We carry building materials and tools to sites without a road, where a helicopter is too dear for loads under 200 kg.
We want a battery-powered heavy-lift multirotor drone that carries its load on a sling.

1. It lifts 185 kg on one sling eye, 16 mm thick, and lets the load go in the air on command.
2. It hovers for nine minutes with that load. Full thrust is at least 1.4 times the take-off weight.
3. With the rotors turning it fits over a pad 4 m square.
4. With the propellers on and the batteries out, it stores in a bay 2.9 m by 2.9 m and 1.4 m high. Two people make it ready to fly in 20 minutes.
5. It weighs at most 300 kg with batteries and without load. One person changes the batteries, so none weighs over 30 kg.
6. After the loss of any one battery, motor or main supply it can still land under control. It may drop the load to do so.
7. Someone standing beside it can make the motors dead by hand, and can see that they are.
8. Our lamps and cameras, 3 kg in all and counted in the load, clamp to two straight 15 mm square bars, 150 mm apart between centres, under the body.
9. It works outdoors in light rain, and lands without its load on level, firm ground.
10. We need 40 a year. The aim is 90,000 euros each for parts and labour, with no more than 5,000 euros of special tooling in all.
11. The maker is a machining and sheet-metal shop with a few fitters. It cannot laminate carbon fibre.

**Design reasoning**

**Twelve rotors over a four-metre pad**

I start with the weight. I aim at 273 kg with batteries, so take-off is 273 + 185 = 458 kg, or 4,493 N. A factor of 1.4 asks for 6,290 N of thrust.

A bought three-blade propeller of 1,120 mm gives about 690 N at 3,500 rpm and takes 45 N m. Six single rotors would each have to give 1,050 N. At the same tip speed thrust grows with the square of the diameter, so each would be 1,120 × √(1,050/690) = 1,382 mm across. On a hexagon, even with the tips touching, that is 3 × 1,382 = 4.1 m, wider than the pad. A dead motor would also leave a corner with no lift.

So I put two opposed rotors on each of six axes. The lower one works in the upper one's wash, and I count 1,180 N for a pair. Six pairs give 7,080 N, 1.58 times the weight. The axes lie 1,250 mm from the centre, which leaves 130 mm between neighbouring discs and a width of 3,620 mm.

In a loaded hover each motor gives 45/1.58 = 28.5 N m. I choose a frameless outrunner kit rated at 32 N m, 45 peak, at 48 rpm/V. At full speed its back EMF is 3,500/48 = 73 V, of some 78 V at the windings. The kit is bonded into a turned base and bell. The shaft runs in two sealed 6004 bearings 23 mm apart face to face. Thrust pulls the upper bells off their bases and pushes the lower ones on, so a shaft collar and an M10 end screw clamp the inner rings, and a shoulder and a circlip hold the outer ones.

**An arm that folds and still carries 1,410 N m**

The bay is 2.9 m and the aircraft is 3.6 m, so the arms must come in. Arms that pull off would mean unplugging every motor's leads on each trip. Hinged arms keep them connected, so all six fold forward: 30° at the front, 42° at the sides and 105° at the rear. With the blades turned to set angles and strapped, the result is 2,530 by 2,600 mm.

The side arm is the longest, 1,195 mm from pivot to rotor axis. A pair at full thrust bends it with 1,180 × 1.195 = 1,410 N m. One 6061 box of 40 × 60 × 3, with its bush holes, has a section modulus of 5.0 cm³ at the pivot and would see 282 MPa, past the 240 MPa or so at which it yields. Two such beams, one above the other, would see 141 MPa each even if root block and lock gave no help; the shorter front and rear arms have them.

The side beams are stainless tube of 40 × 60 × 2, against twist. At the pivot they have 3.55 cm³ and would see 705/3.55 = 199 MPa each without help, about where plain stainless yields. The root block, bonded in round the bush holes, takes 12.8/(12.8 + 21.3) = 38% by its stiffness in kN m² and leaves some 124 MPa. That bond has to be proved on a loaded arm. Beyond the block the lock hole governs, with 634/4.56 = 139 MPa. All beams are stock tube, sawn, drilled and milled out for the plugs. The stainless tube is welded, so the bead inside is filed flush where the root block goes in, and the block's long edges are filed to clear the tube's inner corners.

Two beams call for three plates and two decks. Each deck is 63.6 mm high: a beam of 60, two bush flanges of 1.5, and 0.6 to spare. Without carbon laminate I take 7075 plate, laser-cut, 5, 4 and 5 mm thick. The seats are reamed in one jig, because a spindle passes through all three plates. The arm's moment reaches the outer plates as a couple: 1,410 N m over 136 mm is 10.4 kN. The spindle's 15 mm spigot carries this into the top plate at about 160 MPa of bearing stress. One screw from above draws the spindle up.

An M10 bolt through both beams and all plates locks each arm open, 120 to 204 mm from its pivot. Sleeves in the beams keep it from crushing them. Folded, a ball lock pin holds the arm. In flight the six pins sit in the lower plates.

Each pod is two equal milled halves, closed over the beam ends by two M6 bolts. At 480 halves a year a casting might pay, but its die would use up the tooling money. Both speed controllers sit inside, against the side walls.

**Bringing the sling load to the arms**

The hook is a bought electric release. The sling lies on a swinging beam, 20 mm from its pivot, and a sliding bolt holds the tail at 74 mm, so 1,815 N becomes 490 N on the bolt. A self-locking screw keeps it shut without current.

The hook hangs from a keel tube, 40 × 30 × 4, between two cross tubes 860 mm apart. On its ends alone the keel would sag nearly 6 mm under full load. A 20 mm post ties its middle to the bottom plate, between the side arms. The two accessory bars hang from the same cross tubes.

The cross tubes also carry four splayed legs and two skids. Standing empty, each foot takes 670 N, 151 mm outside the leg's pivot. On a slippery floor that is 101 N m, held by a lock pin 73 mm from the pivot with 1.4 kN. Legs, knuckles and cross tubes are 7075, because landings multiply this.

**Six hundred amps on each side of the middle plate**

I allow 113 kW for the loaded hover, so nine minutes take 17.0 kWh. Two packs would hold this but weigh some 50 kg each. I use four of 91.2 V and 50 Ah: 18.2 kWh in all, 25.3 kg each. They slide in from the sides on acetal runners, and straps and stops hold them.

Half the packs feed the upper deck's busbars and all upper motors, the other half the lower ones. Each bus carries 113,000/91.2/2, or about 620 A, in hover. If one bus dies, six rotors still lift 6 × 690 = 4,140 N against 2,680 N empty. With the load on that is too little, so the load is dropped.

Every pack has its own contactor, every motor its own 200 A fuse. All busbar screws face the open sides of the decks, so they can be reached with the frame closed. Two boxes, front and rear, each make 12 V, and either can supply the avionics and open the hook. A safety pin, put into its switch on the top plate, breaks both supplies of the contactor coils. Four red lamps are to show a live bus or a broken wire.

Power and signal leads run in slack loops to a plug on each beam near its pivot, and on inside the beam to the pod. The loops are long enough for the whole fold.

**Building and opening it**

Motors, beams and pods are built on the bench, then joined into six arms. The undercarriage comes next with trays, keel and hook, then the bottom deck, middle plate and top plate. The arms slide in, the spindles go up from below, and the lugs, fuses and covers go on from the sides. A hood is screwed over the top plate's cable slot. Packs and propellers come last. To change a motor, two pod bolts and that half's side screws come out, and the half lifts off far enough to unplug the phase leads.

**Against the brief**

- Load 185 kg, release in the air: the hook is rated for 300 kg, and its 20 mm throat takes the 16 mm eye. I estimate 590 N to draw the bolt at the worst friction, so a drive of 600 N would be thin. A dead bus makes this drop vital, so the hook is ordered with a drive of 1,200 N, twice the need, geared to half the speed: at full speed it would draw 4 A instead of 2 and blow its 3 A fuse. The bolt's stroke takes 12/7.5 = 1.6 s; to be tested.
- Nine minutes: uses 17.0/18.2 = 93% of the charge; to be tested. If it falls short, the packs must grow; 4.7 kg more in each makes 292 kg in all.
- Thrust 1.4: 1.58 by the propeller figures; to be tested.
- Pad 4 m square: met, 3,620 by 3,285 mm.
- Bay 2.9 by 2.9 by 1.4 m: met, 2,530 by 2,600 by 1,230 mm. Both front arms must not be pushed past their 30° holes with propellers on, or the blades touch.
- Ready in 20 minutes: to be tested.
- Mass 300 kg: 273 kg estimated, to be weighed. Battery 30 kg: met, 25.3 kg.
- One loss: the supply is split for it; to be tested in flight. Cover for a failed autopilot is missed: there is only one, and the controllers report no speed. A second autopilot must take over if the first fails, and the controllers must send back their speed, which costs wiring. I still have to work out what decides that the first has failed, how the two share the throttle lines, and how the speed comes back through arm plugs whose two signal pins are taken. The model has none of this, and it must be in before I release it.
- Dead by hand, and seen: the second is missed, as the model has no lamps, and a dark red one may only have failed. Each red lamp needs a green one beside it that lights only while its contactor is proved open and its bus has no voltage, since a stuck precharge relay feeds the bus past an open contactor. I still have to work out a voltage sensor that fails dark, how fast the controllers' capacitors drain, and where the eight lamps can be seen from beside the aircraft; they too must be in before I release it. The first is met with the rotors at rest, by the pin, or by pulling the pack plugs if a contactor has welded. While they turn the pin is out of safe reach, and the radio's cut has to stop the motors. So the radio comes with a second, hand-held cut, and whoever stands by must hold it.
- Accessory bars: met, 15 mm square, 150 mm apart. All 3 kg in the middle of one bar give 19 MPa.
- Light rain: boards are varnished and the bearings have seals. The boxes' vents are in the floor and the side walls, as a vented roof would let rain in. Windows in the top plate would save 0.6 kg but open the busbars to the rain, so it has none, and a hood covers its cable slot. The hood is open to the front and the decks at their sides; to be tested. If water reaches a live joint, the openings need screens.
- Landing: to be tested. The legs have no springs. On ground that grips I expect the frame to stay elastic to about 1 m/s; at 2 m/s the bottom plate dents round the outer hanger screws. This stays open: either the autopilot holds every touchdown to 1 m/s, even on one bus, or the plate is doubled there.
- Cost: not costed, neither the 90,000 euros each nor the 5,000 of tooling; both need quotes before release. Stock tube, laser-cut plate, bought motor kits and equal pod halves serve it. So does tooling kept to drilling jigs and one rubber mould.
- Maker: met for carbon, as only the propellers are of it, and bought. The PA12 pieces, moulded rubber foot caps and circuit boards still need outside suppliers.

One more weak spot: with aluminium beams the side arms would twist at about 39 Hz. The rotors turn at 36 Hz in an empty hover and 46 Hz in a loaded one, so they would pass through it, and with some 50 kg on the hook they would stay there. Thicker aluminium would crowd the leads, so these four beams are stainless tube of 40 × 60 × 2, 7 kg heavier in all. They are twice as stiff in twist, which lifts this to about 39 × √2 = 55 Hz, above the loaded hover. A climb near full thrust, at 58 Hz, still crosses it, so every propeller is balanced before it is fitted. Whether that is enough must be shown on a side arm run through 55 Hz.

design.py (build123d, millimetres) builds the pieces and their assembly, and ends with product, the parts list, where each made piece names the folder of its shop programs. Its other words: bodies: what moves as one, the first standing still; joins: how the copies of a body hold; joints: a tree, each at 0 in the pose drawn; stops: copies that meet at the end of a range; cables: drawn only; order: each copy with the way it comes from, and how far; show: about six seconds of the product at work; carries: the load of its use; yearly: how many are made in a year; spec: the ratings, loads, sizes and flows of such a product; drives: what moves each axis; tools: tool points with their payload; balances: it walks, flies, swims or balances. Part 1 of 4:

FILE: design.py
"""Heavy-lift coaxial multirotor: six folding arms, twelve three-blade rotors."""
import functools
import math

from build123d import *


# ---- Layout
SPAN = 2500
MID_Z = 1035  # middle plate above the floor
POD_BEARING = {"front": -60, "side": 0, "rear": 60}  # the pods stand on a regular hexagon
PIVOT = {"front": (258, -551), "side": (55, 0), "rear": (165, 490)}
LOCK_AT = {"front": 138, "side": 120, "rear": 204}  # along the arm, from its pivot
PLUG_AT = {"front": 25, "side": 85, "rear": 50}
FOLD = {"front": 45, "side": 55, "rear": 105}  # forward, from the stop in the flight position
STOW = {"front": (30, FOLD["front"]), "side": (42, FOLD["side"]), "rear": (FOLD["rear"],)}  # pinned at the first with propellers on, at the stop without
ARMS = [(kind, side) for kind in PIVOT for side in (-1, 1)]
BLADE_BEARING = [(57, 53), (5, 3), (-1, 2), (64, 63), (69, 67), (-7, -5)]  # upper and lower rotor of each arm
PARKED = [95, 95, 110, 110, 45, 45]  # a blade's angle to its arm at which the arms of one side fold past each other
STOWED = [105, 65, 98, 98, 46, 46]  # and at which all six fold together, 44 clear of each other and of the body, to 2530 wide and 2600 long
UPPER_SPIN = [-1, 1, 1, -1, -1, 1]  # 1 is anticlockwise from above

# ---- Body: three plates, two decks
PLATE_T, MID_T, DECK = 5, 4, 63.6  # a deck takes a raw beam and two bush flanges, with 0.6 to spare
DECK_TOP = MID_T / 2 + DECK
TOP_Z, BOTTOM_Z = MID_Z + DECK_TOP + PLATE_T, MID_Z - DECK_TOP - PLATE_T
DECK_FLOORS = (MID_Z + MID_T / 2, MID_Z - DECK_TOP)
END_R, END_Y, END_CORNER = 700, 625, 580  # hollow front and rear edge
PLATE_EDGE = [(358, -710, 30), (388, -665, 120), (414, -596, 6), (232, -482, 110), (205, -361, 45), (93, -358, 42), (93, -185, 55), (133, -158, 25),
              (152, -92, 12), (203, -90, 4), (203, -10, 60), (195, 40, 200), (195, 325, 330), (372, 540, 110), (374, 650, 70), (335, 702, 40)]
LOWER_WINDOWS = [[(14, -595), (150, -603), (190, -545), (14, -545)], [(45, -345), (70, -345), (70, -130), (45, -130)], [(85, 65), (170, 65), (170, 215), (85, 215)],
                 [(55, 235), (172, 235), (190, 320), (55, 320)], [(14, 545), (130, 545), (150, 603), (14, 595)]]
LOWER_WINDOW_R = 10  # the top plate has no windows, to keep rain off the busbars
POSTS = [(90, -610), (200, -625), (378, -605), (178, -395), (93, -370), (92, 340), (92, 475), (90, 610), (200, 625)]
POST_AF, POST_TAP, POST_STUD = 10, 15, 25  # the posts keep the decks from racking in a landing
POST_SEAT, POST_FIT, POST_SPIGOT, POST_LEAD = 7, 0.04, 1.8, 0.3  # the spigots line up the three plates, which are reamed in one jig
FEED_WAY, FEED_WAY_SIZE = (116, 412), (66, 44)  # battery leads
SIGNAL_WAY_Y, SIGNAL_WAY_SIZE = 175, (134, 26)
RISER_X, RISER_SIZE = 52, (24, 44)  # signal leads of the lower deck
COIL_WAY_Y, COIL_WAY_D = 472, 30  # at both ends
CEILING, SIGNAL_LANES, LINK_LANE, LINK_RISERS = 59, (8.5, 13), 20.5, (53, 59)  # the thin leads run above the busbars
EDGING_T = 2  # rubber round each cable way
WALL_R, WALL_T, WALL_H, WALL_ARC = 707, 3, 63, 35
TAB_W, TAB_H, TAB_ANGLE, TAB_PLAY = 20, 3.8, 10, 0.6

# ---- Arms and their hinges
BEAM_W, BEAM_H, BEAM_WALL, BEAM_R, BEAM_TAIL = 40, 60, 3, 4, 24
SIDE_WALL = 2  # stainless, twice as stiff in twist as 3 of aluminium
BEAM_Z = MID_T / 2 + DECK / 2
BOND = 0.1  # play of a bonded seat
SPINDLE_D, SPINDLE_FIT, SPINDLE_TAP, SPINDLE_L = 20, 0.03, 26, 2 * DECK_TOP + PLATE_T  # f7 in the bushes; it draws out downward and frees the arm
SPINDLE_SEAT, SPINDLE_SPIGOT, SPINDLE_HEAD = 15, 4.8, (24, 4)  # the spigot takes 10 kN into the top plate
SPINDLE_WASHER = (20, 10.5, 2)  # ISO 7089
BUSH_OD, BUSH_L, BUSH_FLANGE, BUSH_WALL = 23, 16.5, 30, 1.5
ROOT_L, ROOT_PLAY, ROOT_R, ROOT_CHAMFER = 52, 0.3, 3, 1  # the block spreads 700 N m from the bushes into a beam
ROOT_W, ROOT_H = BEAM_W - 2 * BEAM_WALL - ROOT_PLAY, BEAM_H - 2 * BEAM_WALL - ROOT_PLAY
SIDE_ROOT_W, SIDE_ROOT_H = BEAM_W - 2 * SIDE_WALL - ROOT_PLAY, BEAM_H - 2 * SIDE_WALL - ROOT_PLAY
LOCK_SLEEVE_D, LOCK_SLEEVE_L, POD_SLEEVE_D = 14, BEAM_H + 2 * BUSH_WALL, 12
SLEEVE_HEAD_D, SLEEVE_HEAD, SLEEVE_RIM = 22, 1.3, 0.4  # thinner than a bush's flange, and tapered to ride over the plate's edge
LOCK_D, LOCK_L, LOCK_BORE = 10, 160, 10.5  # at 15 N m the bolt clamps both sleeves between the plates
SOCKET_D, SOCKET_L, SOCKET_WAIST_D, SOCKET_WAIST, SOCKET_SEAT, SOCKET_SPIGOT, PRESS = 22, 42, 15, (6, 16, 22, 36), 16, 4.8, 0.05
SIDE_LOOP = [(300, -70, -50), (385, -110, -70), (398, -175, -78), (300, -240, -50)]  # slack of the side arms' front leads, from the middle plate
# Slack of the leads that stay inside a deck, enough for each arm's whole fold
DECK_LOOPS = {"front": [(252, -492), (195, -512), (152, -476), (159, -415), (134, -350)], "rear": [(168, 440), (160, 372)],
              "side": [(116, 41), (106, 65), (116, 89), (140, 99), (167, 110), (178, 137), (167, 164), (140, 175), (108, 160)]}
STOP_D, STOP_L, STOP_AT = 8, 28, 70
STOW_AT, STOW_BORE = 70, 10.1  # a ball lock pin goes up through two plates and the lower beam, and catches in the upper one
STOW_PIN, STOW_BALLS, STOW_SHOULDER, STOW_HANDLE, STOW_BUTTON = (10, 80, 9.6), (3.8, 12), (14, 2.5), (40, 15, 15), (8, 4)
PARK_AT, PARK_PITCH, PARK_PAD, PARK_GRIP = (105, -470), 30, (30, 90, 10), 0.5  # in flight the pins sit in the two lower plates, drawn onto their balls by a foam pad
PLUG_L, PLUG_T, PLUG_H = 60, 22, 38
PLUG_WINDOW, PLUG_WINDOW_AT, PLUG_WINDOW_R, PLUG_SCREW_AT, PLUG_SCREW_Z = (20, 32), 14, 3.5, 45, 13

# ---- Pods
POD_R, POD_W, POD_WALL, POD_FLOOR, POD_CORNER = 84, 144, 3, 5, 9
POD_SEAT = BEAM_Z + BEAM_H / 2
POD_H = POD_SEAT + POD_FLOOR
POD_SHOULDER, POD_NECK, POD_CHEEK, POD_NECK_W, POD_TONGUE = 70, 100, 116, 50, 150  # inboard of the rotor axis
BEAM_END, POD_TONGUE_R, POD_PLAY = 55, 20, 0.4
POD_BOLTS = (135, 102)  # with these out, a pod half lifts off with its motor
PHASE_WAY_X, PHASE_WAY = 69, (42, 16)  # the phase plug passes it
SIDE_PLATE, SIDE_PLATE_T, SIDE_PLATE_R = (104, 126), 2, 5
ESC_X, ESC_HOLES, ESC_SIZE, ESC_BLOCK, ESC_PLUG = -10, (70, 66), (90, 30, 90), (20, 16, 44), (14, 12, 32)  # inside the pod
PHASE_LOOP = [(58, 22, -22), (56, 0, -44), (60, -22, -22)]  # slack to plug the leads in with the pod half lifted 80

# ---- Motors
BASE_D, BASE_T, BASE_SPIGOT_D, BASE_SPIGOT, BASE_FLOOR, BASE_PCD = 160, 7, 50, 2, 10, 90
BASE_HUB_D, BASE_H, DRUM_ID, DRUM_SHOULDER_D, BASE_BORE, BASE_VENT_D, BASE_VENT_PCD = 51, 61, 109, 121, 37, 20, 80
SPOKES, BASE_WINDOW, BASE_SPOKE, BASE_WINDOW_R = 6, (62, 77), 14, 4.5
BEARING_ID, BEARING_OD, BEARING_W, BEARING_LAND, BEARING_Z = 20, 42, 12, 27, (8, 43)  # 6004
BEARING_TOP = BEARING_Z[1] + BEARING_W
BORE_GROOVE, BORE_CLIP_T = (44.5, 1.85), 1.75  # DIN 472
INNER_SPACER_D, INNER_SPACER_END, PRELOAD = 36, 3, 0.02  # the outer spacer centres it until the shaft goes in
SPACER_L = BEARING_Z[1] - BEARING_Z[0] - BEARING_W
SHAFT_WASHER, SHAFT_END_TAP = (25, 10.5, 4), 19  # DIN 7349; it clamps both inner rings against the shaft's collar
STATOR_ID, STATOR_D, STATOR_Z, STACK, TEETH, YOKE, TOOTH_W, TIP_W, TIP_T = 116, 166.6, 25, 32, 36, 5, 5.5, 11.5, 3.3
COIL_R, COIL_W, COIL_END = (64, 79), 10.4, 9
RING_D, RING_WALL, RING_H, RING_Z, MAGNETS, MAGNET = 180, 3.5, 38, 22, 42, (2.5, 11)  # the steel wall leads the flux from magnet to magnet
BELL_D, BELL_Z, BELL_NECK_D, BELL_H, BELL_HUB_Z, BELL_STEP_D = 186, 20, 66, 107, 80, 174
BELL_CROWN = [(93, 66), (89, 71), (38, 86), (33, 90)]
BELL_WINDOW, BELL_SPOKE, BELL_WINDOW_R = (41, 84), 15, 6.5
SHAFT_END, SHAFT_COLLAR_D, PILOT_D, PILOT_TOP, SHAFT_TAP = 8.5, 26, 15, 119, 12  # propeller hub standard: pilot 15, six M5 on 50
HUB_D, HUB_T, HUB_PCD, HUB_SCREWS, HUB_TAP = 68, 14, 50, 6, 14
CLAMP_D, CLAMP_T, CLAMP_VENT_D, CLAMP_VENT_PCD = 72, 5, 6, 29
BLADES = 3
# radius; leading edge across and up; trailing edge across and up; thickness; camber; how far the thickness lies forward
BLADE_ROWS = [(20, 21, 0, -21, 0, 12, 0, 0), (45, 21, 0, -21, 0, 12, 0, 0), (70, 21, 3, -22, -4, 12, 1, 0.15), (95, 24, 6, -31, -14, 11, 2, 0.35),
              (125, 28, 8, -46, -24, 10, 3, 0.5), (160, 31, 9, -59, -29, 10, 4, 0.55), (205, 34, 9, -66, -27, 10, 5, 0.55), (255, 36, 8, -64, -22, 9, 5, 0.55),
              (305, 36, 7, -58, -17, 9, 4, 0.55), (355, 35, 7, -51, -13, 8, 4, 0.55), (405, 33, 7, -43, -8, 7, 3, 0.55), (455, 31, 7, -34, -5, 6, 3, 0.55),
              (495, 28, 7, -26, -2, 5, 2, 0.55), (525, 25, 7, -20, 0, 4, 2, 0.55), (547, 19, 7, -15, 2, 3, 1, 0.5), (560, 5, 6, -10, 4, 2, 0, 0.4)]

# ---- Undercarriage
TUBE_Y, TUBE_Z, TUBE_D, TUBE_WALL, TUBE_L, SLIT, PLUG_GRIP = 430, 761, 45, 4, 890, 3, 1
TUBE_FIT, TUBE_LEAD, TUBE_RUN_OUT = 0.06, 1, 3  # the ends are turned to slide in the bored seats of hangers and rings
TUBE_RAW_D, TUBE_BORE = 46, TUBE_D - 2 * TUBE_WALL  # between the hangers the tube stays as drawn, within 0.3
TUBE_SCREW_X, TUBE_SCREW_DIP = 110, 20  # two M5 fixing points on the outer side of each tube
HANGER_X, HANGER_T, HANGER_W, HANGER_H, HANGER_PINCH, HANGER_PINCH_TAP = 222, 12, 64, BOTTOM_Z - TUBE_Z, 33, 48
HANGER_TOP, HANGER_SCREWS, HANGER_TAP = (35, 155), range(45, 146, 25), 14
HANGER_WINDOW, HANGER_WINDOW_R = [(0, 62), (100, 168), (66, 168)], 10
FOOT_W, FOOT_DROP, HANGER_DROP = 56, 44, 50  # where the ring and the hanger take the clevis
CLAMP_RING_T, CLAMP_RING_R, RING_EAR, RING_PINCH = 10, 30, (24, 46), 38
LEG_X, LEG_Z, SKID_X, FOOT_R = 323, 687, 474, 20
LEG_SPLAY, LEG_L = math.degrees(math.atan2(SKID_X - LEG_X, LEG_Z - FOOT_R)), math.hypot(SKID_X - LEG_X, LEG_Z - FOOT_R)
LEG_FOLD = 75
LEG_PIN_D, LEG_PIN_FIT, LEG_PIN_GRIP = 12, 0.04, 50  # pivot and lock pin, in reamed holes
PIVOT_HEAD, PIVOT_THREAD, PIVOT_NECK = (18, 8), 16, (7.9, 3)  # ISO 7379
PIN_TIP, PIN_SHOULDER, PIN_HANDLE, PIN_BUTTON = 11, (17, 3), (50, 19, 18), (10, 5)
CLEVIS_IN, CLEVIS_OUT, CLEVIS_TOP, CLEVIS_CHIN, CLEVIS_W, CLEVIS_SLOT = HANGER_X + HANGER_T - LEG_X, 22, 49, 7, LEG_PIN_GRIP - 0.2, 24  # from the leg's pivot
CLEVIS_SCREW_Y, CLEVIS_SCREW_Z, CLEVIS_TAP = 17.5, 37, 23
LEVER, LEVER_R, KNUCKLE_R, HEEL_AT, HEEL_R, KNUCKLE_T = (-70, 20), 12, 20, 30, 6, CLEVIS_SLOT - 0.2  # pinned at the lever's end, the leg stands
LEG_STOW_AT, EYE_R = (-24, -7), 10  # here the same pin holds the leg folded
CLEVIS_ROOF = LEVER[1] + LEVER_R
LEG_D, LEG_WALL, COLLAR_AT, LEG_TOP, SPIGOT_END, LEG_BOLT_AT = 40, 3, 34, 40, 100, 62
SKID_D, SKID_WALL, SKID_L = 25, 2.5, 1696
TEE_D, TEE_H, TEE_NECK, TEE_HUB, TEE_TAPER, TEE_SLEEVE_D, TEE_L, TEE_PLAY = 42, 62, 17, 44, 23, (31, 28), 96, 0.3
TEE_SPIGOT, TEE_BORE = SPIGOT_END - LEG_TOP, (22, 80)  # as strong as the leg that is bonded over it
TEE_PAD = (22, 42, 4)  # under each leg, level with the foot caps
CAP_L, CAP_DEPTH, CAP_GRIP, CAP_RIBS, CAP_GROOVE_R = 58, 50, 0.6, (17, 28, 39), 1.5
SHEET_T, BEND_R = 3, 3
TRAY_W, TRAY_L, TRAY_H, TRAY_Z, TRAY_X, TRAY_PLAY, TRAY_NOSE = 201, 1000, 70, 802, 121, 0.6, (30, 36)
TRAY_WINDOW, TRAY_WINDOW_R, TRAY_WINDOWS_Y, SADDLE_WINDOW = (125, 110), 20, (112, 298), (14, 88)
RUNNER_W, RUNNER_T, RUNNER_Y, RUNNER_STOP, RUNNER_RAMP = 20, 5, 170, 14, (8, 3)  # from a pack's middle
RUNNER_HEEL, RUNNER_SCREW_DROP = (10, 30), 22  # screwed to the tray's flanges, so that no metal lies under a pack
PACK_Z = TRAY_Z + RUNNER_T
STRAP_W, STRAP_T, STRAP_Y, STRAP_DROP, STRAP_SLOT = 50, 1.5, 110, 26, (54, 5)
BULKHEAD_Y, BULKHEAD_W, BULKHEAD_H, BULKHEAD_FLANGE = 502, 314, BOTTOM_Z - TRAY_Z, 34
BULKHEAD_SCREW_X, BULKHEAD_SCREW_AT = 135, 21
BULKHEAD_WINDOW, BULKHEAD_WINDOW_AT, BULKHEAD_WAY, BULKHEAD_WAY_D = (29, 46), (128, 43), (-42, 120), 30
BULKHEAD_EYE, BULKHEAD_EYE_D = (112, 88), 22
BOX_W, BOX_Z, BOX_DEPTH, BOX_WALL, BOX_R, BOX_SCREWS, BOX_BOSS_D = (168, 218), (12, 150), 42, 2.5, 8, [(76, 22), (93, 104)], 10
BOX_RIB, BOX_VENT, BOX_VENT_PITCH, BOX_VENTS = (6, 1.5), (4, 24), 14, (8, 5)  # in the floor and in each side wall
KEEL_W, KEEL_H, KEEL_WALL, KEEL_L = 40, 30, 4, 956
KEEL_TOP = TUBE_Z - TUBE_RAW_D / 2
KEEL_POST_D, KEEL_POST_L, KEEL_POST_TAP = 20, BOTTOM_Z - KEEL_TOP, 19  # leads the side arms' lift straight to the hook
KEEL_WAY_D, GROMMET_WALL, GROMMET_LIP, GROMMET_BEAD = 12, 3, (2, 2), 0.5
RAIL_X, RAIL_W, RAIL_WALL, RAIL_SADDLE_T = 75, 15, 1.5, 10
SADDLE_W, SADDLE_R, SADDLE_FOOT, SADDLE_GAP, SADDLE_PLAY, SADDLE_SCREW_AT, SADDLE_TAP = 84, 30, 24, 0.5, 0.4, 33, 15
HOOK_W, HOOK_ENDS, HOOK_H, HOOK_SCREW_AT, HOOK_THROAT, HOOK_LEAD_GAP = 36, (-60, 110), 100, 40, (20, 52), 24
HOOK_PIVOT, HOOK_PIN_D, HOOK_BEAM, HOOK_TAIL, HOOK_PLAY, HOOK_SWING = (-20, -82), 10, (78, 20, 14), (16, 8), 0.4, 90  # the sling lies on the load beam
HOOK_BOLT, HOOK_COLLAR, HOOK_BOLT_AT, HOOK_OPEN = (12, 40), (16, 4), (50, -86), 12  # the bolt holds the beam's tail

# ---- Power
PACK_SIZE, PACK_Y, PACK_HANDLE, PACK_HANDLE_Z, PACK_BUTTON = (TRAY_W, 380, 150), 205, (130, 45, 14), 72, (16, 60)
PACK_PLUG, PACK_PLUG_Z, PACK_SOCKET, PACK_POLES = (36, 64, 32), 122, (16, 52, 22), 17
PACK_STOP_D, PACK_STOP_H, PACK_STOPS = 28, 16, (-2 * PACK_Y, 0, 2 * PACK_Y)  # 1 clear of each end of a pack
BAR_T, BAR_H, BAR_L, BAR_Z, BAR_PLAY = 10, 20, 660, (41, 17), 0.5  # on edge, one above the other, so that every joint faces the deck's open side
BAR_MID = sum(BAR_Z) / 2
INSULATOR_Y, INSULATOR_SIZE, INSULATOR_FOOT, INSULATOR_SCREW, INSULATOR_TAP = (88, 196), (32, 16, 55), (40, 12, 4), (15, -14), 8
TERMINAL_AT, CONTACTOR_BOLTS = (20, 34), (306, 322)  # beyond an insulator, on the right and on the left; from the middle
CONTACTOR_Y, CONTACTOR_SIZE, CONTACTOR_SCREW, CONTACTOR_FOOT, CONTACTOR_TAB, CONTACTOR_HOOD = 390, (80, 90, 50), (25, 53), 4, 7, (40, 51, 55)
FUSE_SIZE, FUSE_BORE, FUSE_BUSH, LUG_T, LUG_PALM, LUG_BARREL, LUG_CRANK = (22, 22, 10), 8.4, (8.2, 11, 14, 4), 2, (14, 12, 4), (10, 18), 45
COVER_X, COVER_ENDS, COVER_H, COVER_WALL, COVER_TAB, COVER_NOTCH, COVER_NOTCH_AT = (5.5, 40), (6, 68), 53, 2, 3, 11, 44  # from an insulator's middle
CONVERTER_AT, CONVERTER_SIZE, CONVERTER_HOLES = (-42, 66), (58, 61, 14), (48, 51)
POWER_BOARD_AT, POWER_BOARD, BOARD_T, BOARD_INSET, STANDOFF_H = (32, 88), (76, 104), 1.6, 5, 10
POWER_SOCKETS = {"coil": [(-32, 27), (-32, -7)], "data": [(-32, -26), (-32, -37.5)], "hook": (18, -45), "supply": (-15, -45), "link": [(-15, 47), (15, 47)]}

# ---- Avionics on the top plate
MAST_AT, MAST_H, MAST_D, MAST_FOOT, MAST_STUD, MAST_TAP = (0, -42), 64, 24, (40, 4), 10, 14
PUCK_D, PUCK_H = 114, 17
PILOT_AT, AUTOPILOT_SIZE, PAD_SIZE = (0, -145), (76, 100, 23), (70, 94, 3)
OUTPUT_BOARD_AT, OUTPUT_BOARD, SIGNAL_PITCH, SIGNAL_ROW = (-12, 80), (120, 110), 8.5, 48
OUTPUT_SOCKETS = {"link": [(52, 34), (-52, 34)], "cross link": [(-52, 19), (52, 19)], "radio": [(52, 4), (54, -9)], "safety": [(-54, 5), (-54, -5)],
                  "autopilot": [(x, -47) for x in range(-30, 31, 15)]}
RADIO_AT, RADIO_SIZE, AERIAL = (83, 104), (48, 40, 16), (9, 28)
RADIO_PAD = (44, 34, 8)  # stands the aerial off the plate
SAFETY_AT, SAFETY_H = (-85, 190), 34
HOOD_SIZE, HOOD_ENDS, HOOD_FOOT, HOOD_SCREW_X = (145, 54, 2.5), (-75, -25, 19), (12, 3), 50  # from the middle of the cable slot: roof's front edge, cheeks' front edge, back
STREAMER = [(0, 0, 31, 8), (-18, -24, 27, 9), (-43, -55, 20, 14), (-75, -80, 13, 30), (-108, -103, 8, 42), (-136, -130, 5, 40), (-157, -160, 4, 24)]  # place and width

# ---- Screws: tap drill, clearance hole, key, and the heads of ISO 4762, 7380, 10642 and the nuts of ISO 7040
# Screws in tapped holes get medium thread locker; the arm locks, which are set by hand, have a nylon patch. Black cap screws are class 12.9.
PITCH = {3: 0.5, 4: 0.7, 5: 0.8, 6: 1, 8: 1.25, 10: 1.5, 12: 1.75}
CORE = {3: 2.5, 4: 3.3, 5: 4.2, 6: 5, 8: 6.8, 10: 8.5, 12: 10.2}
CLEAR = {3: 3.4, 4: 4.5, 5: 5.5, 6: 6.6, 8: 9, 10: 11, 12: 12.5}
KEY = {3: 2.5, 4: 3, 5: 4, 6: 5, 8: 6, 10: 8}
CAP_HEAD = {3: 5.5, 4: 7, 5: 8.5, 6: 10, 8: 13, 10: 16}
BUTTON_HEAD = {3: 5.7, 4: 7.6, 5: 9.5, 6: 10.5, 8: 14}
SINK_D = 11.2  # M5
NUT = {5: (8, 4.7, 6.2), 6: (10, 5.2, 7), 10: (16, 8.4, 11.4)}
RELIEF = {8: (6, 2.5)}
EDGE, INSIDE_R = 0.5, 5.5  # lead-in chamfer; inside corner that a cutter of 10 leaves

UP, DOWN = (Align.CENTER, Align.CENTER, Align.MIN), (Align.CENTER, Align.CENTER, Align.MAX)
CUT = Mode.SUBTRACT


def polar(radius, angle):
    return radius * math.cos(math.radians(angle)), radius * math.sin(math.radians(angle))


def turn(point, angle):
    c, s = polar(1, angle)
    return point[0] * c - point[1] * s, point[0] * s + point[1] * c


def both(points):
    """Each point, and its mirror image across the centre line."""
    return [(side * x, y) for x, y in points for side in (-1, 1)]


def four(x, y):
    return both([(x, -y), (x, y)])


POD_AT = {kind: polar(SPAN / 2, bearing) for kind, bearing in POD_BEARING.items()}
ARM_L = {kind: math.dist(PIVOT[kind], POD_AT[kind]) for kind in PIVOT}
ARM_BEARING = {kind: math.degrees(math.atan2(POD_AT[kind][1] - PIVOT[kind][1], POD_AT[kind][0] - PIVOT[kind][0])) for kind in PIVOT}


def on_arm(kind, along, across=0, fold=0):
    x, y = turn((along, across), ARM_BEARING[kind] - fold)
    return PIVOT[kind][0] + x, PIVOT[kind][1] + y


PIVOTS = both(PIVOT.values())
LOCKS = both(on_arm(kind, LOCK_AT[kind]) for kind in PIVOT)
STOPS = both(on_arm(kind, STOP_AT, way * (BEAM_W + STOP_D) / 2, fold) for kind in PIVOT for way, fold in ((1, 0), (-1, FOLD[kind])))
STOW_HOLES = both(on_arm(kind, STOW_AT, 0, fold) for kind in PIVOT for fold in STOW[kind])
PARK_HOLES = [(side * PARK_AT[0] + n * PARK_PITCH, PARK_AT[1]) for side in (-1, 1) for n in (-1, 0, 1)]
COIL_WAYS = [(0, -COIL_WAY_Y), (0, COIL_WAY_Y)]
HOOD_HOLES = both([(HOOD_SCREW_X, HOOD_ENDS[2] + HOOD_FOOT[0] / 2)])  # from the middle of the cable slot
RUNNER_PLACES = [end * PACK_Y + s * RUNNER_Y for end in (-1, 1) for s in (-1, 1)]
STRAP_PLACES = [end * PACK_Y + s * STRAP_Y for end in (-1, 1) for s in (-1, 1)]
ESC_SCREWS = [(n * ESC_HOLES[0] / 2, ESC_HOLES[1] / 2) for n in (-1, 1, 0)]  # one row; the middle one earths the case
INSULATOR_HOLES = [point for y in INSULATOR_Y for point in four(INSULATOR_SCREW[0], y + INSULATOR_SCREW[1])]
BAR_TERMINALS = [end * y for end in (-1, 1) for y in (INSULATOR_Y[0] + TERMINAL_AT[0], *[INSULATOR_Y[1] + u for u in TERMINAL_AT], *CONTACTOR_BOLTS)]
HOOK_LEADS = [HOOK_ENDS[0] - HOOK_LEAD_GAP, HOOK_ENDS[1] + HOOK_LEAD_GAP]
CONTACTOR_HOLES = four(CONTACTOR_SCREW[0], CONTACTOR_Y + CONTACTOR_SCREW[1])
HANGER_HOLES = [point for u in HANGER_SCREWS for point in four(HANGER_X + HANGER_T / 2, TUBE_Y + u)]
BULKHEAD_HOLES = four(BULKHEAD_SCREW_X, BULKHEAD_Y + SHEET_T / 2 + BULKHEAD_SCREW_AT)
TRAY_HOLE = (BULKHEAD_SCREW_X - TRAY_X, BULKHEAD_Y + SHEET_T / 2 - BULKHEAD_SCREW_AT)


def board_holes(size, at=(0, 0)):
    return [(at[0] + x, at[1] + y) for x, y in four(size[0] / 2 - BOARD_INSET, size[1] / 2 - BOARD_INSET)]


CONVERTER_SCREWS = [(CONVERTER_AT[0] + s * CONVERTER_HOLES[0] / 2, CONVERTER_AT[1] + s * CONVERTER_HOLES[1] / 2) for s in (-1, 1)]


# ---------------------------------------------------------------- sketch helpers
def rounded(corners, radius=0):
    """A flat outline through corners (x, y) or (x, y, corner radius)."""
    points, runs = [Vector(*c[:2]) for c in corners], []
    for i, corner in enumerate(corners):
        r = corner[2] if len(corner) > 2 else radius
        a, b = (points[i - 1] - points[i]).normalized(), (points[(i + 1) % len(points)] - points[i]).normalized()
        half = math.acos(a.dot(b)) / 2
        leg, rise = r / math.tan(half), r / math.sin(half) - r
        runs.append((points[i] + a * leg, points[i] + (a + b).normalized() * rise if r else None, points[i] + b * leg))
    return from_arcs(runs)


def wrapped(circles):
    """The outline of a band drawn anticlockwise round circles (x, y, radius)."""
    ways = [math.degrees(math.atan2(b[1] - a[1], b[0] - a[0]) - math.acos((a[2] - b[2]) / math.dist(a[:2], b[:2]))) for a, b in zip(circles, circles[1:] + circles[:1])]
    runs = []
    for i, (x, y, r) in enumerate(circles):
        start, mid, end = (Vector(x, y) + Vector(*polar(r, ways[i - 1] + (ways[i] - ways[i - 1]) % 360 * t)) for t in (0, 0.5, 1))
        runs.append((start, mid if r else None, end))
    return from_arcs(runs)


def from_arcs(runs):
    with BuildSketch() as flat:
        with BuildLine():
            for (start, mid, end), following in zip(runs, runs[1:] + runs[:1]):
                if mid is not None:
                    ThreePointArc(start, mid, end)
                Line(end, following[0])
        make_face()
    face = flat.face()
    return face if face.normal_at().Z > 0 else -face


def section(points):
    """Half the section of a round piece, as (radius, height), to be revolved about Z."""
    return Plane.XZ * rounded(points)


def spoked_windows(radii, spoke, corner):
    with BuildSketch() as flat:
        Circle(radii[1])
        Circle(radii[0], mode=CUT)
        with PolarLocations(radii[1] / 2, SPOKES, start_angle=180 / SPOKES):
            Rectangle(radii[1] + 2, spoke, mode=CUT)
        fillet(flat.vertices(), corner)
    return flat.sketch


def drill_depth(d, depth):
    return depth + 3 * PITCH[d]


def tapped_hole(d, depth):
    """A blind thread, going down from each current location."""
    Cylinder(d / 2, depth, align=DOWN, mode=CUT)
    Cylinder(CORE[d] / 2, drill_depth(d, depth), align=DOWN, mode=CUT)


def countersunk_hole(depth):
    """For an M5 countersunk screw, going down from each current location."""
    Cone(CLEAR[5] / 2, SINK_D / 2, (SINK_D - CLEAR[5]) / 2, align=DOWN, mode=CUT)
    Cylinder(CLEAR[5] / 2, depth, align=DOWN, mode=CUT)


def facing(point, way):
    return Plane(origin=point, z_dir=way).location


def stud(d, length, z=0):
    """Outline of a threaded stud with its relief, from the shoulder at z to the axis."""
    neck, width = RELIEF[d]
    return [(neck / 2, z), (neck / 2, z + width), (d / 2, z + width), (d / 2, z + length - PITCH[d]), (d / 2 - PITCH[d], z + length), (0, z + length)]


# ---------------------------------------------------------------- body
def plate_outline():
    return rounded([(0, -END_CORNER, END_R), *PLATE_EDGE, (0, END_CORNER, END_R), *[(-x, y, r) for x, y, r in PLATE_EDGE[::-1]]])


@functools.cache
def top_plate_blank():
    with BuildSketch() as flat:
        add(plate_outline())
        with Locations((0, SIGNAL_WAY_Y)):
            SlotOverall(*SIGNAL_WAY_SIZE, mode=CUT)
        with Locations(MAST_AT):
            Circle(CLEAR[6] / 2, mode=CUT)
    return flat.sketch


@functools.cache
def deck_plate_blank(risers):
    with BuildSketch() as flat:
        add(plate_outline())
        for window in LOWER_WINDOWS:
            for side in (-1, 1):
                add(rounded([(side * x, y) for x, y in window], LOWER_WINDOW_R), mode=CUT)
        with Locations(*four(*FEED_WAY)):
            RectangleRounded(*FEED_WAY_SIZE, LOWER_WINDOW_R, mode=CUT)
        with Locations(*COIL_WAYS):
            Circle(COIL_WAY_D / 2, mode=CUT)
        if risers:
            with Locations(*both([(RISER_X, SIGNAL_WAY_Y)])):
                RectangleRounded(*RISER_SIZE, LOWER_WINDOW_R, mode=CUT)
        for end in (-1, 1):
            with Locations((0, end * (END_Y + END_R))):
                with PolarLocations(WALL_R + WALL_T / 2, 2, start_angle=-90 * end - TAB_ANGLE, angular_range=4 * TAB_ANGLE):
                    Rectangle(WALL_T + TAB_PLAY, TAB_W + TAB_PLAY, mode=CUT)
    return flat.sketch


def make_top_plate():
    with BuildPart() as plate:
        extrude(top_plate_blank(), PLATE_T)
        for d, points in ((SPINDLE_SEAT, PIVOTS), (POST_SEAT, both(POSTS)), (LOCK_BORE, LOCKS), (CLEAR[12], [SAFETY_AT]), (3, board_holes(OUTPUT_BOARD, OUTPUT_BOARD_AT)),
                          (4, [(x, SIGNAL_WAY_Y + y) for x, y in HOOD_HOLES])):
            with Locations(*points):
                Hole(d / 2)
    return plate.part


def make_middle_plate():
    with BuildPart() as plate:
        extrude(deck_plate_blank(True), MID_T)
        for d, points in ((SPINDLE_D, PIVOTS), (POST_SEAT, both(POSTS)), (LOCK_BORE, LOCKS), (STOP_D, STOPS), (STOW_BORE, STOW_HOLES + PARK_HOLES),
                          (4, INSULATOR_HOLES + CONTACTOR_HOLES)):
            with Locations(*points):
                Hole(d / 2)
    return plate.part


def make_bottom_plate():
    with BuildPart() as plate:
        extrude(deck_plate_blank(False), PLATE_T)
        for d, points in ((SPINDLE_D, PIVOTS), (POST_SEAT, both(POSTS)), (SOCKET_SEAT, LOCKS), (CLEAR[8], [(0, 0)]),
                          (STOW_BORE, STOW_HOLES + PARK_HOLES), (5, BULKHEAD_HOLES), (4, INSULATOR_HOLES + CONTACTOR_HOLES)):
            with Locations(*points):
                Hole(d / 2)
        with Locations(*[(x, y, PLATE_T) for x, y in HANGER_HOLES], *[facing((x, y, 0), (0, 0, -1)) for x, y in both(POSTS)]):
            countersunk_hole(PLATE_T)
    return plate.part


def make_end_wall():
    """About the centre of its curve; the middle of the wall lies on +X."""
    with BuildPart() as wall:
        tab_arc = math.degrees(TAB_W / (WALL_R + WALL_T / 2))
        for middle, arc, z0, z1 in ((0, WALL_ARC, 0, WALL_H), (-TAB_ANGLE, tab_arc, -TAB_H, 0), (TAB_ANGLE, tab_arc, -TAB_H, 0)):
            strip = section([(WALL_R, z0), (WALL_R + WALL_T, z0), (WALL_R + WALL_T, z1), (WALL_R, z1)])
            revolve(strip.rotate(Axis.Z, middle - arc / 2), Axis.Z, arc)
    return wall.part


def make_deck_post():
    with BuildPart() as post:
        with BuildSketch():
            RegularPolygon(POST_AF / 2, 6, major_radius=False)
        extrude(amount=DECK)
        revolve(Pos(0, 0, -POST_SPIGOT) * round_body(POST_SEAT - POST_FIT, 0, DECK + 2 * POST_SPIGOT, POST_LEAD), Axis.Z)
        with Locations(facing((0, 0, -POST_SPIGOT), (0, 0, -1)), (0, 0, DECK + POST_SPIGOT)):
            tapped_hole(5, POST_TAP)
    return post.part


def round_body(outside, inside, length, lead=EDGE):
    """Section of a bar or sleeve on z = 0, with a lead-in at both ends."""
    r = outside / 2
    return section([(inside / 2, 0), (r - lead, 0), (r, lead), (r, length - lead), (r - lead, length), (inside / 2, length)])


def make_spindle():
    """The head bears under the bottom plate, on z = 0."""
    r, spigot, top = (SPINDLE_D - SPINDLE_FIT) / 2, (SPINDLE_SEAT - SPINDLE_FIT) / 2, SPINDLE_L + SPINDLE_SPIGOT
    with BuildPart() as spindle:
        with BuildSketch():
            RegularPolygon(SPINDLE_HEAD[0] / 2, 6, major_radius=False)
        extrude(amount=-SPINDLE_HEAD[1])
        revolve(section([(0, 0), (r, 0), (r, SPINDLE_L - EDGE), (r - EDGE, SPINDLE_L), (spigot, SPINDLE_L), (spigot, top - EDGE), (spigot - EDGE, top), (0, top)]), Axis.Z)
        with Locations((0, 0, top)):
            tapped_hole(10, SPINDLE_TAP)
    return spindle.part


SOCKET_FLANK = [(d / 2, -drop) for d, drop in zip((SOCKET_D, SOCKET_WAIST_D, SOCKET_WAIST_D, SOCKET_D), SOCKET_WAIST)]


def make_lock_socket():
    r, seat, bore = SOCKET_D / 2, (SOCKET_SEAT + PRESS) / 2, LOCK_D / 2
    with BuildPart() as socket:
        revolve(section([(bore, SOCKET_SPIGOT), (seat - EDGE, SOCKET_SPIGOT), (seat, SOCKET_SPIGOT - EDGE), (seat, 0), (r, 0), *SOCKET_FLANK,
                         (r, EDGE - SOCKET_L), (r - EDGE, -SOCKET_L), (bore, -SOCKET_L)]), Axis.Z)
    return socket.part


# ---------------------------------------------------------------- arms
def beam_holes(kind):
    return [(0, BUSH_OD + BOND), (STOW_AT, STOW_BORE), (LOCK_AT[kind], LOCK_SLEEVE_D + BOND), *[(ARM_L[kind] - x, POD_SLEEVE_D + BOND) for x in POD_BOLTS]]


def beam(kind):
    """Along X from the pivot; the plug's window is on +Y."""
    wall = SIDE_WALL if kind == "side" else BEAM_WALL
    with BuildPart() as tube:
        with BuildSketch(Plane.YZ.offset(-BEAM_TAIL)):
            RectangleRounded(BEAM_W, BEAM_H, BEAM_R)
            RectangleRounded(BEAM_W - 2 * wall, BEAM_H - 2 * wall, BEAM_R - wall, mode=CUT)
        extrude(amount=BEAM_TAIL + ARM_L[kind] - BEAM_END)
        for x, d in beam_holes(kind):
            with Locations((x, 0)):
                Hole(d / 2)
        with BuildSketch(Plane.XZ):
            with Locations((PLUG_AT[kind] + PLUG_WINDOW_AT, 0)):
                RectangleRounded(*PLUG_WINDOW, PLUG_WINDOW_R)
            with Locations(*[(PLUG_AT[kind] + PLUG_SCREW_AT, s * PLUG_SCREW_Z) for s in (-1, 1)]):
                Circle(3 / 2)  # M3
        extrude(amount=-BEAM_W, mode=CUT)
    return tube.part


def make_front_beam():
    return beam("front")


def make_side_beam():
    return beam("side")


def make_rear_beam():
    return beam("rear")


def root_outline(width):
    """About the pivot; flush with the beam's tail."""
    return rounded([(-BEAM_TAIL, -width / 2), (ROOT_L - BEAM_TAIL, -width / 2), (ROOT_L - BEAM_TAIL, width / 2), (-BEAM_TAIL, width / 2)], ROOT_R)


def make_root_block():
    return root(ROOT_W, ROOT_H)


def make_side_root_block():
    return root(SIDE_ROOT_W, SIDE_ROOT_H)


def root(width, height):
    with BuildPart() as block:
        extrude(root_outline(width), height)
        chamfer(block.edges().group_by(Axis.Z)[0] + block.edges().group_by(Axis.Z)[-1], ROOT_CHAMFER)
        Hole(BUSH_OD / 2)  # H7 for the bushes
    return block.part


def make_lock_sleeve():
    """Its head lies under the beam, on z = 0."""
    r, head, bore, top = LOCK_SLEEVE_D / 2, SLEEVE_HEAD_D / 2, LOCK_BORE / 2, LOCK_SLEEVE_L - SLEEVE_HEAD
    with BuildPart() as sleeve:
        revolve(section([(bore, -SLEEVE_HEAD), (r, -SLEEVE_HEAD), (head, -SLEEVE_RIM), (head, 0), (r, 0), (r, top - EDGE), (r - EDGE, top), (bore, top)]), Axis.Z)
    return sleeve.part


def make_pod_sleeve():
    with BuildPart() as sleeve:
        revolve(round_body(POD_SLEEVE_D, CLEAR[6], POD_SEAT), Axis.Z)
    return sleeve.part


def pod_outline(inset, neck_end, neck_w, end_r=0):
    """Plan of a pod: round nose, flat sides, and a taper to the beam."""
    side, slope = POD_W / 2 - inset, math.atan2(POD_W / 2 - POD_NECK_W / 2, POD_NECK - POD_SHOULDER)
    shoulder = POD_SHOULDER - inset * math.tan(slope / 2)
    neck = shoulder + (side - neck_w / 2) / math.tan(slope)
    half = [(POD_R, side, 0), (-shoulder, side, POD_CORNER + POD_WALL - inset), (-neck, neck_w / 2, POD_CORNER), (-neck_end, neck_w / 2, end_r)]
    with BuildSketch() as flat:
        add(rounded(half + [(x, -y, r) for x, y, r in half[::-1]]))
        with BuildSketch(mode=Mode.INTERSECT):
            Circle(POD_R - inset)
            Rectangle(2 * neck_end, 2 * POD_R, align=(Align.MAX, Align.CENTER))
        fillet([v for v in flat.vertices() if v.X > 0 and abs(v.Y) > 1], POD_CORNER + POD_WALL - inset)
    return flat.sketch


def make_pod_half():
    """The seam lies on z = 0, the motor's face on top, the beam toward -X."""
    with BuildPart() as pod:
        extrude(pod_outline(0, POD_CHEEK, POD_NECK_W), POD_SEAT)
        extrude(Pos(0, 0, POD_SEAT) * pod_outline(0, POD_TONGUE, POD_NECK_W, POD_TONGUE_R), POD_FLOOR)
        extrude(pod_outline(POD_WALL, POD_TONGUE, BEAM_W + POD_PLAY), POD_SEAT, mode=CUT)
        Hole((BASE_SPIGOT_D + BOND) / 2)
        with PolarLocations(BASE_PCD / 2, 4, start_angle=45):
            Hole(CLEAR[6] / 2)
        with Locations(*[(-x, 0) for x in POD_BOLTS]):
            Hole(CLEAR[6] / 2)
        with PolarLocations(BASE_VENT_PCD / 2, 4):  # air for the speed controllers, through the motor
            Hole(BASE_VENT_D / 2)
        with BuildSketch():
            with Locations((PHASE_WAY_X, 0)):
                SlotOverall(*PHASE_WAY, rotation=90)
        extrude(amount=POD_H, mode=CUT)
        with BuildSketch(Plane.XZ):
            with Locations(*[(ESC_X + x, h) for x, h in ESC_SCREWS]):
                Circle(CLEAR[4] / 2)
        extrude(amount=POD_W, both=True, mode=CUT)
    return pod.part


def make_pod_side_plate():
    with BuildPart() as plate:
        with BuildSketch():
            RectangleRounded(*SIDE_PLATE, SIDE_PLATE_R)
            with Locations(*ESC_SCREWS, *[(x, -h) for x, h in ESC_SCREWS[:2]]):
                Circle(CLEAR[4] / 2, mode=CUT)
        extrude(amount=SIDE_PLATE_T)
    return plate.part


# ---------------------------------------------------------------- motors and propellers
def make_motor_base():
    r, seat, hub, bore, spigot = BASE_D / 2, (STATOR_ID - BOND / 2) / 2, BASE_HUB_D / 2, BEARING_OD / 2, BASE_SPIGOT_D / 2
    drum_top, groove, groove_top = STATOR_Z + STACK, BORE_GROOVE[0] / 2, BEARING_TOP + BORE_GROOVE[1]
    with BuildPart() as base:
        revolve(section([(BASE_BORE / 2, -BASE_SPIGOT), (spigot - EDGE, -BASE_SPIGOT), (spigot, EDGE - BASE_SPIGOT), (spigot, 0), (r - EDGE, 0), (r, EDGE), (r, BASE_T - EDGE),
                         (r - EDGE, BASE_T), (DRUM_SHOULDER_D / 2, BASE_T), (DRUM_SHOULDER_D / 2, STATOR_Z), (seat, STATOR_Z), (seat, drum_top - EDGE), (seat - EDGE, drum_top),
                         (DRUM_ID / 2, drum_top), (DRUM_ID / 2, BASE_FLOOR), (hub, BASE_FLOOR), (hub, BASE_H), (bore + EDGE, BASE_H), (bore, BASE_H - EDGE), (bore, groove_top),
                         (groove, groove_top), (groove, BEARING_TOP), (bore, BEARING_TOP), (bore, BEARING_Z[0]), (BASE_BORE / 2, BEARING_Z[0])]), Axis.Z)
        extrude(spoked_windows(BASE_WINDOW, BASE_SPOKE, BASE_WINDOW_R), BASE_T, mode=CUT)
        with PolarLocations(BASE_PCD / 2, 4, start_angle=45):
            Hole(6 / 2)  # M6
        with PolarLocations(BASE_VENT_PCD / 2, 4):
            Hole(BASE_VENT_D / 2)
    return base.part

def make_motor_bell():
    r, seat, neck, bore, ring_top = BELL_D / 2, (RING_D + BOND) / 2, BELL_NECK_D / 2, BEARING_ID / 2, RING_Z + RING_H
    with BuildPart() as bell:
        revolve(section([(seat, BELL_Z + EDGE), (seat + EDGE, BELL_Z), (r - EDGE, BELL_Z), (r, BELL_Z + EDGE), *BELL_CROWN, (neck, BELL_H - EDGE), (neck - EDGE, BELL_H),
                         (bore, BELL_H), (bore, BELL_HUB_Z), (neck, BELL_HUB_Z), (BELL_STEP_D / 2, BELL_CROWN[0][1]), (BELL_STEP_D / 2, ring_top), (seat, ring_top)]), Axis.Z)
        extrude(spoked_windows(BELL_WINDOW, BELL_SPOKE, BELL_WINDOW_R), BELL_H, mode=CUT)
        with Locations((0, 0, BELL_H)):
            with PolarLocations(HUB_PCD / 2, HUB_SCREWS):
                tapped_hole(5, HUB_TAP)
    return bell.part


def make_motor_shaft():
    r, seat, collar, pilot, seat_top = BEARING_ID / 2, (BEARING_ID + PRESS) / 2, SHAFT_COLLAR_D / 2, PILOT_D / 2, BELL_H - EDGE
    with BuildPart() as shaft:
        revolve(section([(0, SHAFT_END), (r - EDGE, SHAFT_END), (r, SHAFT_END + EDGE), (r, BEARING_TOP), (collar, BEARING_TOP), (collar, BELL_HUB_Z), (seat, BELL_HUB_Z),
                         (seat, seat_top - EDGE), (seat - EDGE, seat_top), (pilot, seat_top), (pilot, PILOT_TOP - EDGE), (pilot - EDGE, PILOT_TOP), (0, PILOT_TOP)]), Axis.Z)
        with Locations((0, 0, PILOT_TOP)):
            tapped_hole(5, SHAFT_TAP)
        with Locations(facing((0, 0, SHAFT_END), (0, 0, -1))):
            tapped_hole(10, SHAFT_END_TAP)
    return shaft.part


def make_bearing_spacer():
    with BuildPart() as spacer:
        revolve(round_body(BEARING_OD - BOND, BASE_BORE, SPACER_L), Axis.Z)
    return spacer.part


def make_inner_spacer():
    """Takes the press force from one inner ring to the other; shorter than the outer spacer by the bearings' preload."""
    r, end, bore, top = INNER_SPACER_D / 2, SHAFT_COLLAR_D / 2, (BEARING_ID + BOND) / 2, SPACER_L - PRELOAD
    with BuildPart() as spacer:
        revolve(section([(bore + EDGE, 0), (end, 0), (end, INNER_SPACER_END), (r, INNER_SPACER_END), (r, top - INNER_SPACER_END), (end, top - INNER_SPACER_END), (end, top),
                         (bore + EDGE, top), (bore, top - EDGE), (bore, EDGE)]), Axis.Z)
    return spacer.part


def make_clamp_plate():
    with BuildPart() as plate:
        revolve(round_body(CLAMP_D, 0, CLAMP_T), Axis.Z)
        with Locations((0, 0, CLAMP_T)):
            countersunk_hole(CLAMP_T)
            with PolarLocations(HUB_PCD / 2, HUB_SCREWS):
                countersunk_hole(CLAMP_T)
        with PolarLocations(CLAMP_VENT_PCD / 2, HUB_SCREWS, start_angle=180 / HUB_SCREWS):
            Hole(CLAMP_VENT_D / 2)
    return plate.part


def make_stator_core():
    with BuildPart() as core:
        with BuildSketch():
            Circle(STATOR_D / 2)
            Circle(STATOR_D / 2 - TIP_T, mode=CUT)
            with PolarLocations(STATOR_D / 2, TEETH, start_angle=180 / TEETH):
                Rectangle(3 * TIP_T, math.pi * STATOR_D / TEETH - TIP_W, mode=CUT)
            with PolarLocations((STATOR_ID + STATOR_D) / 4, TEETH):
                Rectangle((STATOR_D - STATOR_ID) / 2 - TIP_T, TOOTH_W)
            Circle(STATOR_ID / 2 + YOKE)
            Circle(STATOR_ID / 2, mode=CUT)
        extrude(amount=STACK)
    return core.part


def make_stator_winding():
    with BuildPart() as coil:
        with BuildSketch(Plane.YZ.offset(COIL_R[0])):
            with Locations((0, STACK / 2)):
                SlotOverall(STACK + 2 * COIL_END, COIL_W, rotation=90)
                Rectangle(TOOTH_W, STACK, mode=CUT)
        extrude(amount=COIL_R[1] - COIL_R[0])
    with BuildPart() as winding:
        revolve(section([(COIL_R[0] + 1, -COIL_END - 1), (COIL_R[0] + 7, -COIL_END - 1), (COIL_R[0] + 7, 2 - COIL_END), (COIL_R[0] + 1, 2 - COIL_END)]), Axis.Z)  # the phases' links
        with PolarLocations(0, TEETH):
            add(coil.part)
    return winding.part


def make_magnet_ring():
    with BuildPart() as ring:
        with BuildSketch():
            Circle(RING_D / 2)
            Circle(RING_D / 2 - RING_WALL, mode=CUT)
            with PolarLocations(RING_D / 2 - RING_WALL - MAGNET[0] / 2, MAGNETS):
                Rectangle(*MAGNET)
        extrude(amount=RING_H)
    return ring.part


def ring(outside, inside, height):
    with BuildPart() as part:
        Cylinder(outside / 2, height, align=UP)
        Hole(inside / 2)
    return part.part


def make_bearing_outer_ring():
    return ring(BEARING_OD, BEARING_LAND + 0.6, BEARING_W)


def make_bearing_inner_ring():
    return ring(BEARING_LAND, BEARING_ID, BEARING_W)


def make_bore_circlip():
    r, width, lug, gap = BORE_GROOVE[0] / 2, 3.6, 5.9, 7.1
    with BuildPart() as clip:
        with BuildSketch():
            Circle(r)
            Circle(r - width, mode=CUT)
            with Locations(*both([(gap / 2 + 2, 0.6 * lug - r + 0.6)])):
                Circle(lug / 2)
                Circle(1, mode=CUT)
            Circle(r, mode=Mode.INTERSECT)
            Rectangle(gap, 2 * r, align=(Align.CENTER, Align.MAX), mode=CUT)
        extrude(amount=BORE_CLIP_T)
    return clip.part


def aerofoil(row, hand):
    radius, lead_y, lead_z, trail_y, trail_z, thick, camber, forward = row
    lead, chord = Vector(radius, lead_y, lead_z), Vector(0, trail_y - lead_y, trail_z - lead_z)
    normal, points = Vector(0, chord.Z, -chord.Y).normalized(), []
    for step in range(12):
        c, s = polar(1, 30 * step)
        t = (1 - c) / 2
        p = lead + chord * t + normal * (thick / 2 * s * (1 + forward * c) + 4 * camber * t * (1 - t))
        points.append(Vector(p.X, hand * p.Y, p.Z))
    return Face(Wire([Edge.make_spline(points, periodic=True, parameters=list(range(13)))]))


def propeller(hand):
    with BuildPart() as blade:
        loft([aerofoil(row, hand) for row in BLADE_ROWS])
    with BuildPart() as rotor:
        Cylinder(HUB_D / 2, HUB_T, rotation=(0, 0, 180 / BLADES))
        with PolarLocations(0, BLADES):
            add(blade.part)
        Hole((PILOT_D + BOND) / 2)
        with PolarLocations(HUB_PCD / 2, HUB_SCREWS):
            Hole(CLEAR[5] / 2)
    return rotor.part


def make_ccw_propeller():
    return propeller(1)


def make_cw_propeller():
    return propeller(-1)


# ---------------------------------------------------------------- undercarriage
CLEVIS_SCREW_DROP = TUBE_Z - LEG_Z - CLEVIS_SCREW_Z


def hanger_outline():
    """About the cross tube; X points to the nearer end of the aircraft, Y up."""
    w, (near, far) = HANGER_W / 2, HANGER_TOP
    return rounded([(-w, -HANGER_DROP, 4), (w, -HANGER_DROP, 4), (w, 50, 20), (far, HANGER_H - 14, 20), (far, HANGER_H, 2), (near, HANGER_H, 2), (near, HANGER_H - 24, 60), (-w, 60, 60)])


def hanger_window():
    return wrapped([(*corner, HANGER_WINDOW_R) for corner in HANGER_WINDOW])


def tube_seat(thickness):
    """The bore for a cross tube's turned end, with a lead-in on both faces."""
    r = TUBE_D / 2
    revolve(section([(0, 0), (r + EDGE, 0), (r, EDGE), (r, thickness - EDGE), (r + EDGE, thickness), (0, thickness)]), Axis.Z, mode=CUT)


def make_hanger():
    """The slit runs up into the window, so that the foot hangs on both sides of the tube."""
    with BuildPart() as hanger:
        with BuildSketch():
            add(hanger_outline())
            add(hanger_window(), mode=CUT)
            Rectangle(SLIT, HANGER_WINDOW[0][1], align=(Align.CENTER, Align.MIN), mode=CUT)
            with Locations(*both([(CLEVIS_SCREW_Y, -CLEVIS_SCREW_DROP)])):
                Circle(CLEAR[8] / 2, mode=CUT)
        extrude(amount=HANGER_T)
        tube_seat(HANGER_T)
        with Locations(*[facing((u, HANGER_H, HANGER_T / 2), (0, 1, 0)) for u in HANGER_SCREWS]):
            tapped_hole(5, HANGER_TAP)
        with Locations(facing((HANGER_W / 2, HANGER_PINCH, HANGER_T / 2), (1, 0, 0))):
            tapped_hole(5, HANGER_PINCH_TAP)
            Cylinder(CLEAR[5] / 2, HANGER_W / 2, align=DOWN, mode=CUT)
    return hanger.part


def clamp_ring_outline():
    ear, r = RING_EAR[0] / 2, CLAMP_RING_R
    with BuildSketch() as flat:
        Circle(r)
        add(rounded([(-FOOT_W / 2, -FOOT_DROP, 4), (FOOT_W / 2, -FOOT_DROP, 4), (r, 0, 0), (-r, 0, 0)]))
        add(rounded([(-ear, 0, 0), (ear, 0, 0), (ear, RING_EAR[1], 2), (-ear, RING_EAR[1], 2)]))
        fillet([v for v in flat.vertices() if abs(abs(v.X) - ear) < 0.01 and 0 < v.Y < r], INSIDE_R)
    return flat.sketch


def make_clamp_ring():
    with BuildPart() as clamp:
        with BuildSketch():
            add(clamp_ring_outline())
            Rectangle(SLIT, 2 * RING_PINCH, align=(Align.CENTER, Align.MIN), mode=CUT)
            with Locations(*both([(CLEVIS_SCREW_Y, -CLEVIS_SCREW_DROP)])):
                Circle(CLEAR[8] / 2, mode=CUT)
        extrude(amount=CLAMP_RING_T)
        tube_seat(CLAMP_RING_T)
        with Locations(facing((RING_EAR[0] / 2, RING_PINCH, CLAMP_RING_T / 2), (1, 0, 0))):
            Cylinder(5 / 2, RING_EAR[0], align=DOWN, mode=CUT)  # M5
            Cylinder(CLEAR[5] / 2, RING_EAR[0] / 2, align=DOWN, mode=CUT)
    return clamp.part


def clevis_outline():
    """About the leg's pivot; X points outward, Y up."""
    return rounded([(CLEVIS_IN, CLEVIS_TOP, 0), (CLEVIS_IN, CLEVIS_CHIN, 4), (-46, CLEVIS_CHIN, 14), (-28, -CLEVIS_OUT, 14), (CLEVIS_OUT, -CLEVIS_OUT, CLEVIS_OUT), (CLEVIS_OUT, CLEVIS_TOP, 0)])


def make_leg_clevis():
    with BuildPart() as clevis:
        extrude(clevis_outline(), CLEVIS_W / 2, both=True)
        with Locations((0, CLEVIS_ROOF)):
            Box(-3 * CLEVIS_IN, 3 * CLEVIS_ROOF, CLEVIS_SLOT, align=(Align.CENTER, Align.MAX, Align.CENTER), mode=CUT)
        with Locations((0, 0), LEVER, LEG_STOW_AT):
            Hole(LEG_PIN_D / 2)
        with Locations(*[facing((x, CLEVIS_SCREW_Z, s * CLEVIS_SCREW_Y), (way, 0, 0)) for x, way in ((CLEVIS_IN, -1), (CLEVIS_OUT, 1)) for s in (-1, 1)]):
            tapped_hole(8, CLEVIS_TAP)
    return clevis.part


KNUCKLE_LEVER, KNUCKLE_EYE = turn(LEVER, -LEG_SPLAY), turn(LEG_STOW_AT, -LEG_SPLAY - LEG_FOLD)
KNUCKLE_HEEL = polar(HEEL_AT, math.degrees(math.asin((CLEVIS_ROOF - HEEL_R) / HEEL_AT)) - LEG_FOLD - LEG_SPLAY)
SPIGOT_D = LEG_D - 2 * LEG_WALL - 2 * BOND


def knuckle_outline():
    """About the pivot; the leg runs down -Y. The lever stops it open and the heel folded, each with its hole in line for the pin."""
    with BuildSketch() as flat:
        add(wrapped([(*KNUCKLE_LEVER, LEVER_R), (0, 0, KNUCKLE_R), (*KNUCKLE_HEEL, HEEL_R), (0, 0, KNUCKLE_R), (*KNUCKLE_EYE, EYE_R)]))
        Rectangle(LEG_D, COLLAR_AT, align=(Align.CENTER, Align.MAX))
        fillet([v for v in flat.vertices() if abs(abs(v.X) - LEG_D / 2) < 0.01 and -COLLAR_AT + 1 < v.Y < -1], INSIDE_R)
    return flat.sketch


def make_leg_knuckle():
    with BuildPart() as knuckle:
        extrude(knuckle_outline(), KNUCKLE_T / 2, both=True)
        r = SPIGOT_D / 2
        revolve(rounded([(0, -COLLAR_AT), (LEG_D / 2, -COLLAR_AT), (LEG_D / 2, -LEG_TOP), (r, -LEG_TOP), (r, 2 * EDGE - SPIGOT_END), (r - 2 * EDGE, -SPIGOT_END), (0, -SPIGOT_END)]), Axis.Y)
        with Locations((0, 0), KNUCKLE_LEVER, KNUCKLE_EYE):
            Hole(LEG_PIN_D / 2)
        with Locations((0, -LEG_BOLT_AT)):
            Hole(CLEAR[5] / 2)
    return knuckle.part


TUBE_SCREWS = [facing((*polar(TUBE_RAW_D / 2, -TUBE_SCREW_DIP), s * TUBE_SCREW_X), (*polar(1, -TUBE_SCREW_DIP), 0)) for s in (-1, 1)]
TUBE_SEAT_R = (TUBE_D - TUBE_FIT) / 2
TUBE_END = [(TUBE_SEAT_R - TUBE_LEAD, TUBE_L / 2), (TUBE_SEAT_R, TUBE_L / 2 - 2 * TUBE_LEAD), (TUBE_SEAT_R, HANGER_X - 1), (TUBE_RAW_D / 2, HANGER_X - 1 - TUBE_RUN_OUT)]


def make_cross_tube():
    """X points to the nearer end of the aircraft, Y up."""
    half = [(TUBE_BORE / 2 + EDGE, TUBE_L / 2), *TUBE_END]
    bore = [(TUBE_BORE / 2, s * (TUBE_L / 2 - EDGE)) for s in (-1, 1)]
    with BuildPart() as part:
        revolve(section([*half, *[(r, -h) for r, h in half[::-1]], *bore]), Axis.Z)
        with Locations(*TUBE_SCREWS):
            Cylinder(5 / 2, 2 * TUBE_WALL, align=DOWN, mode=CUT)  # M5
    return part.part
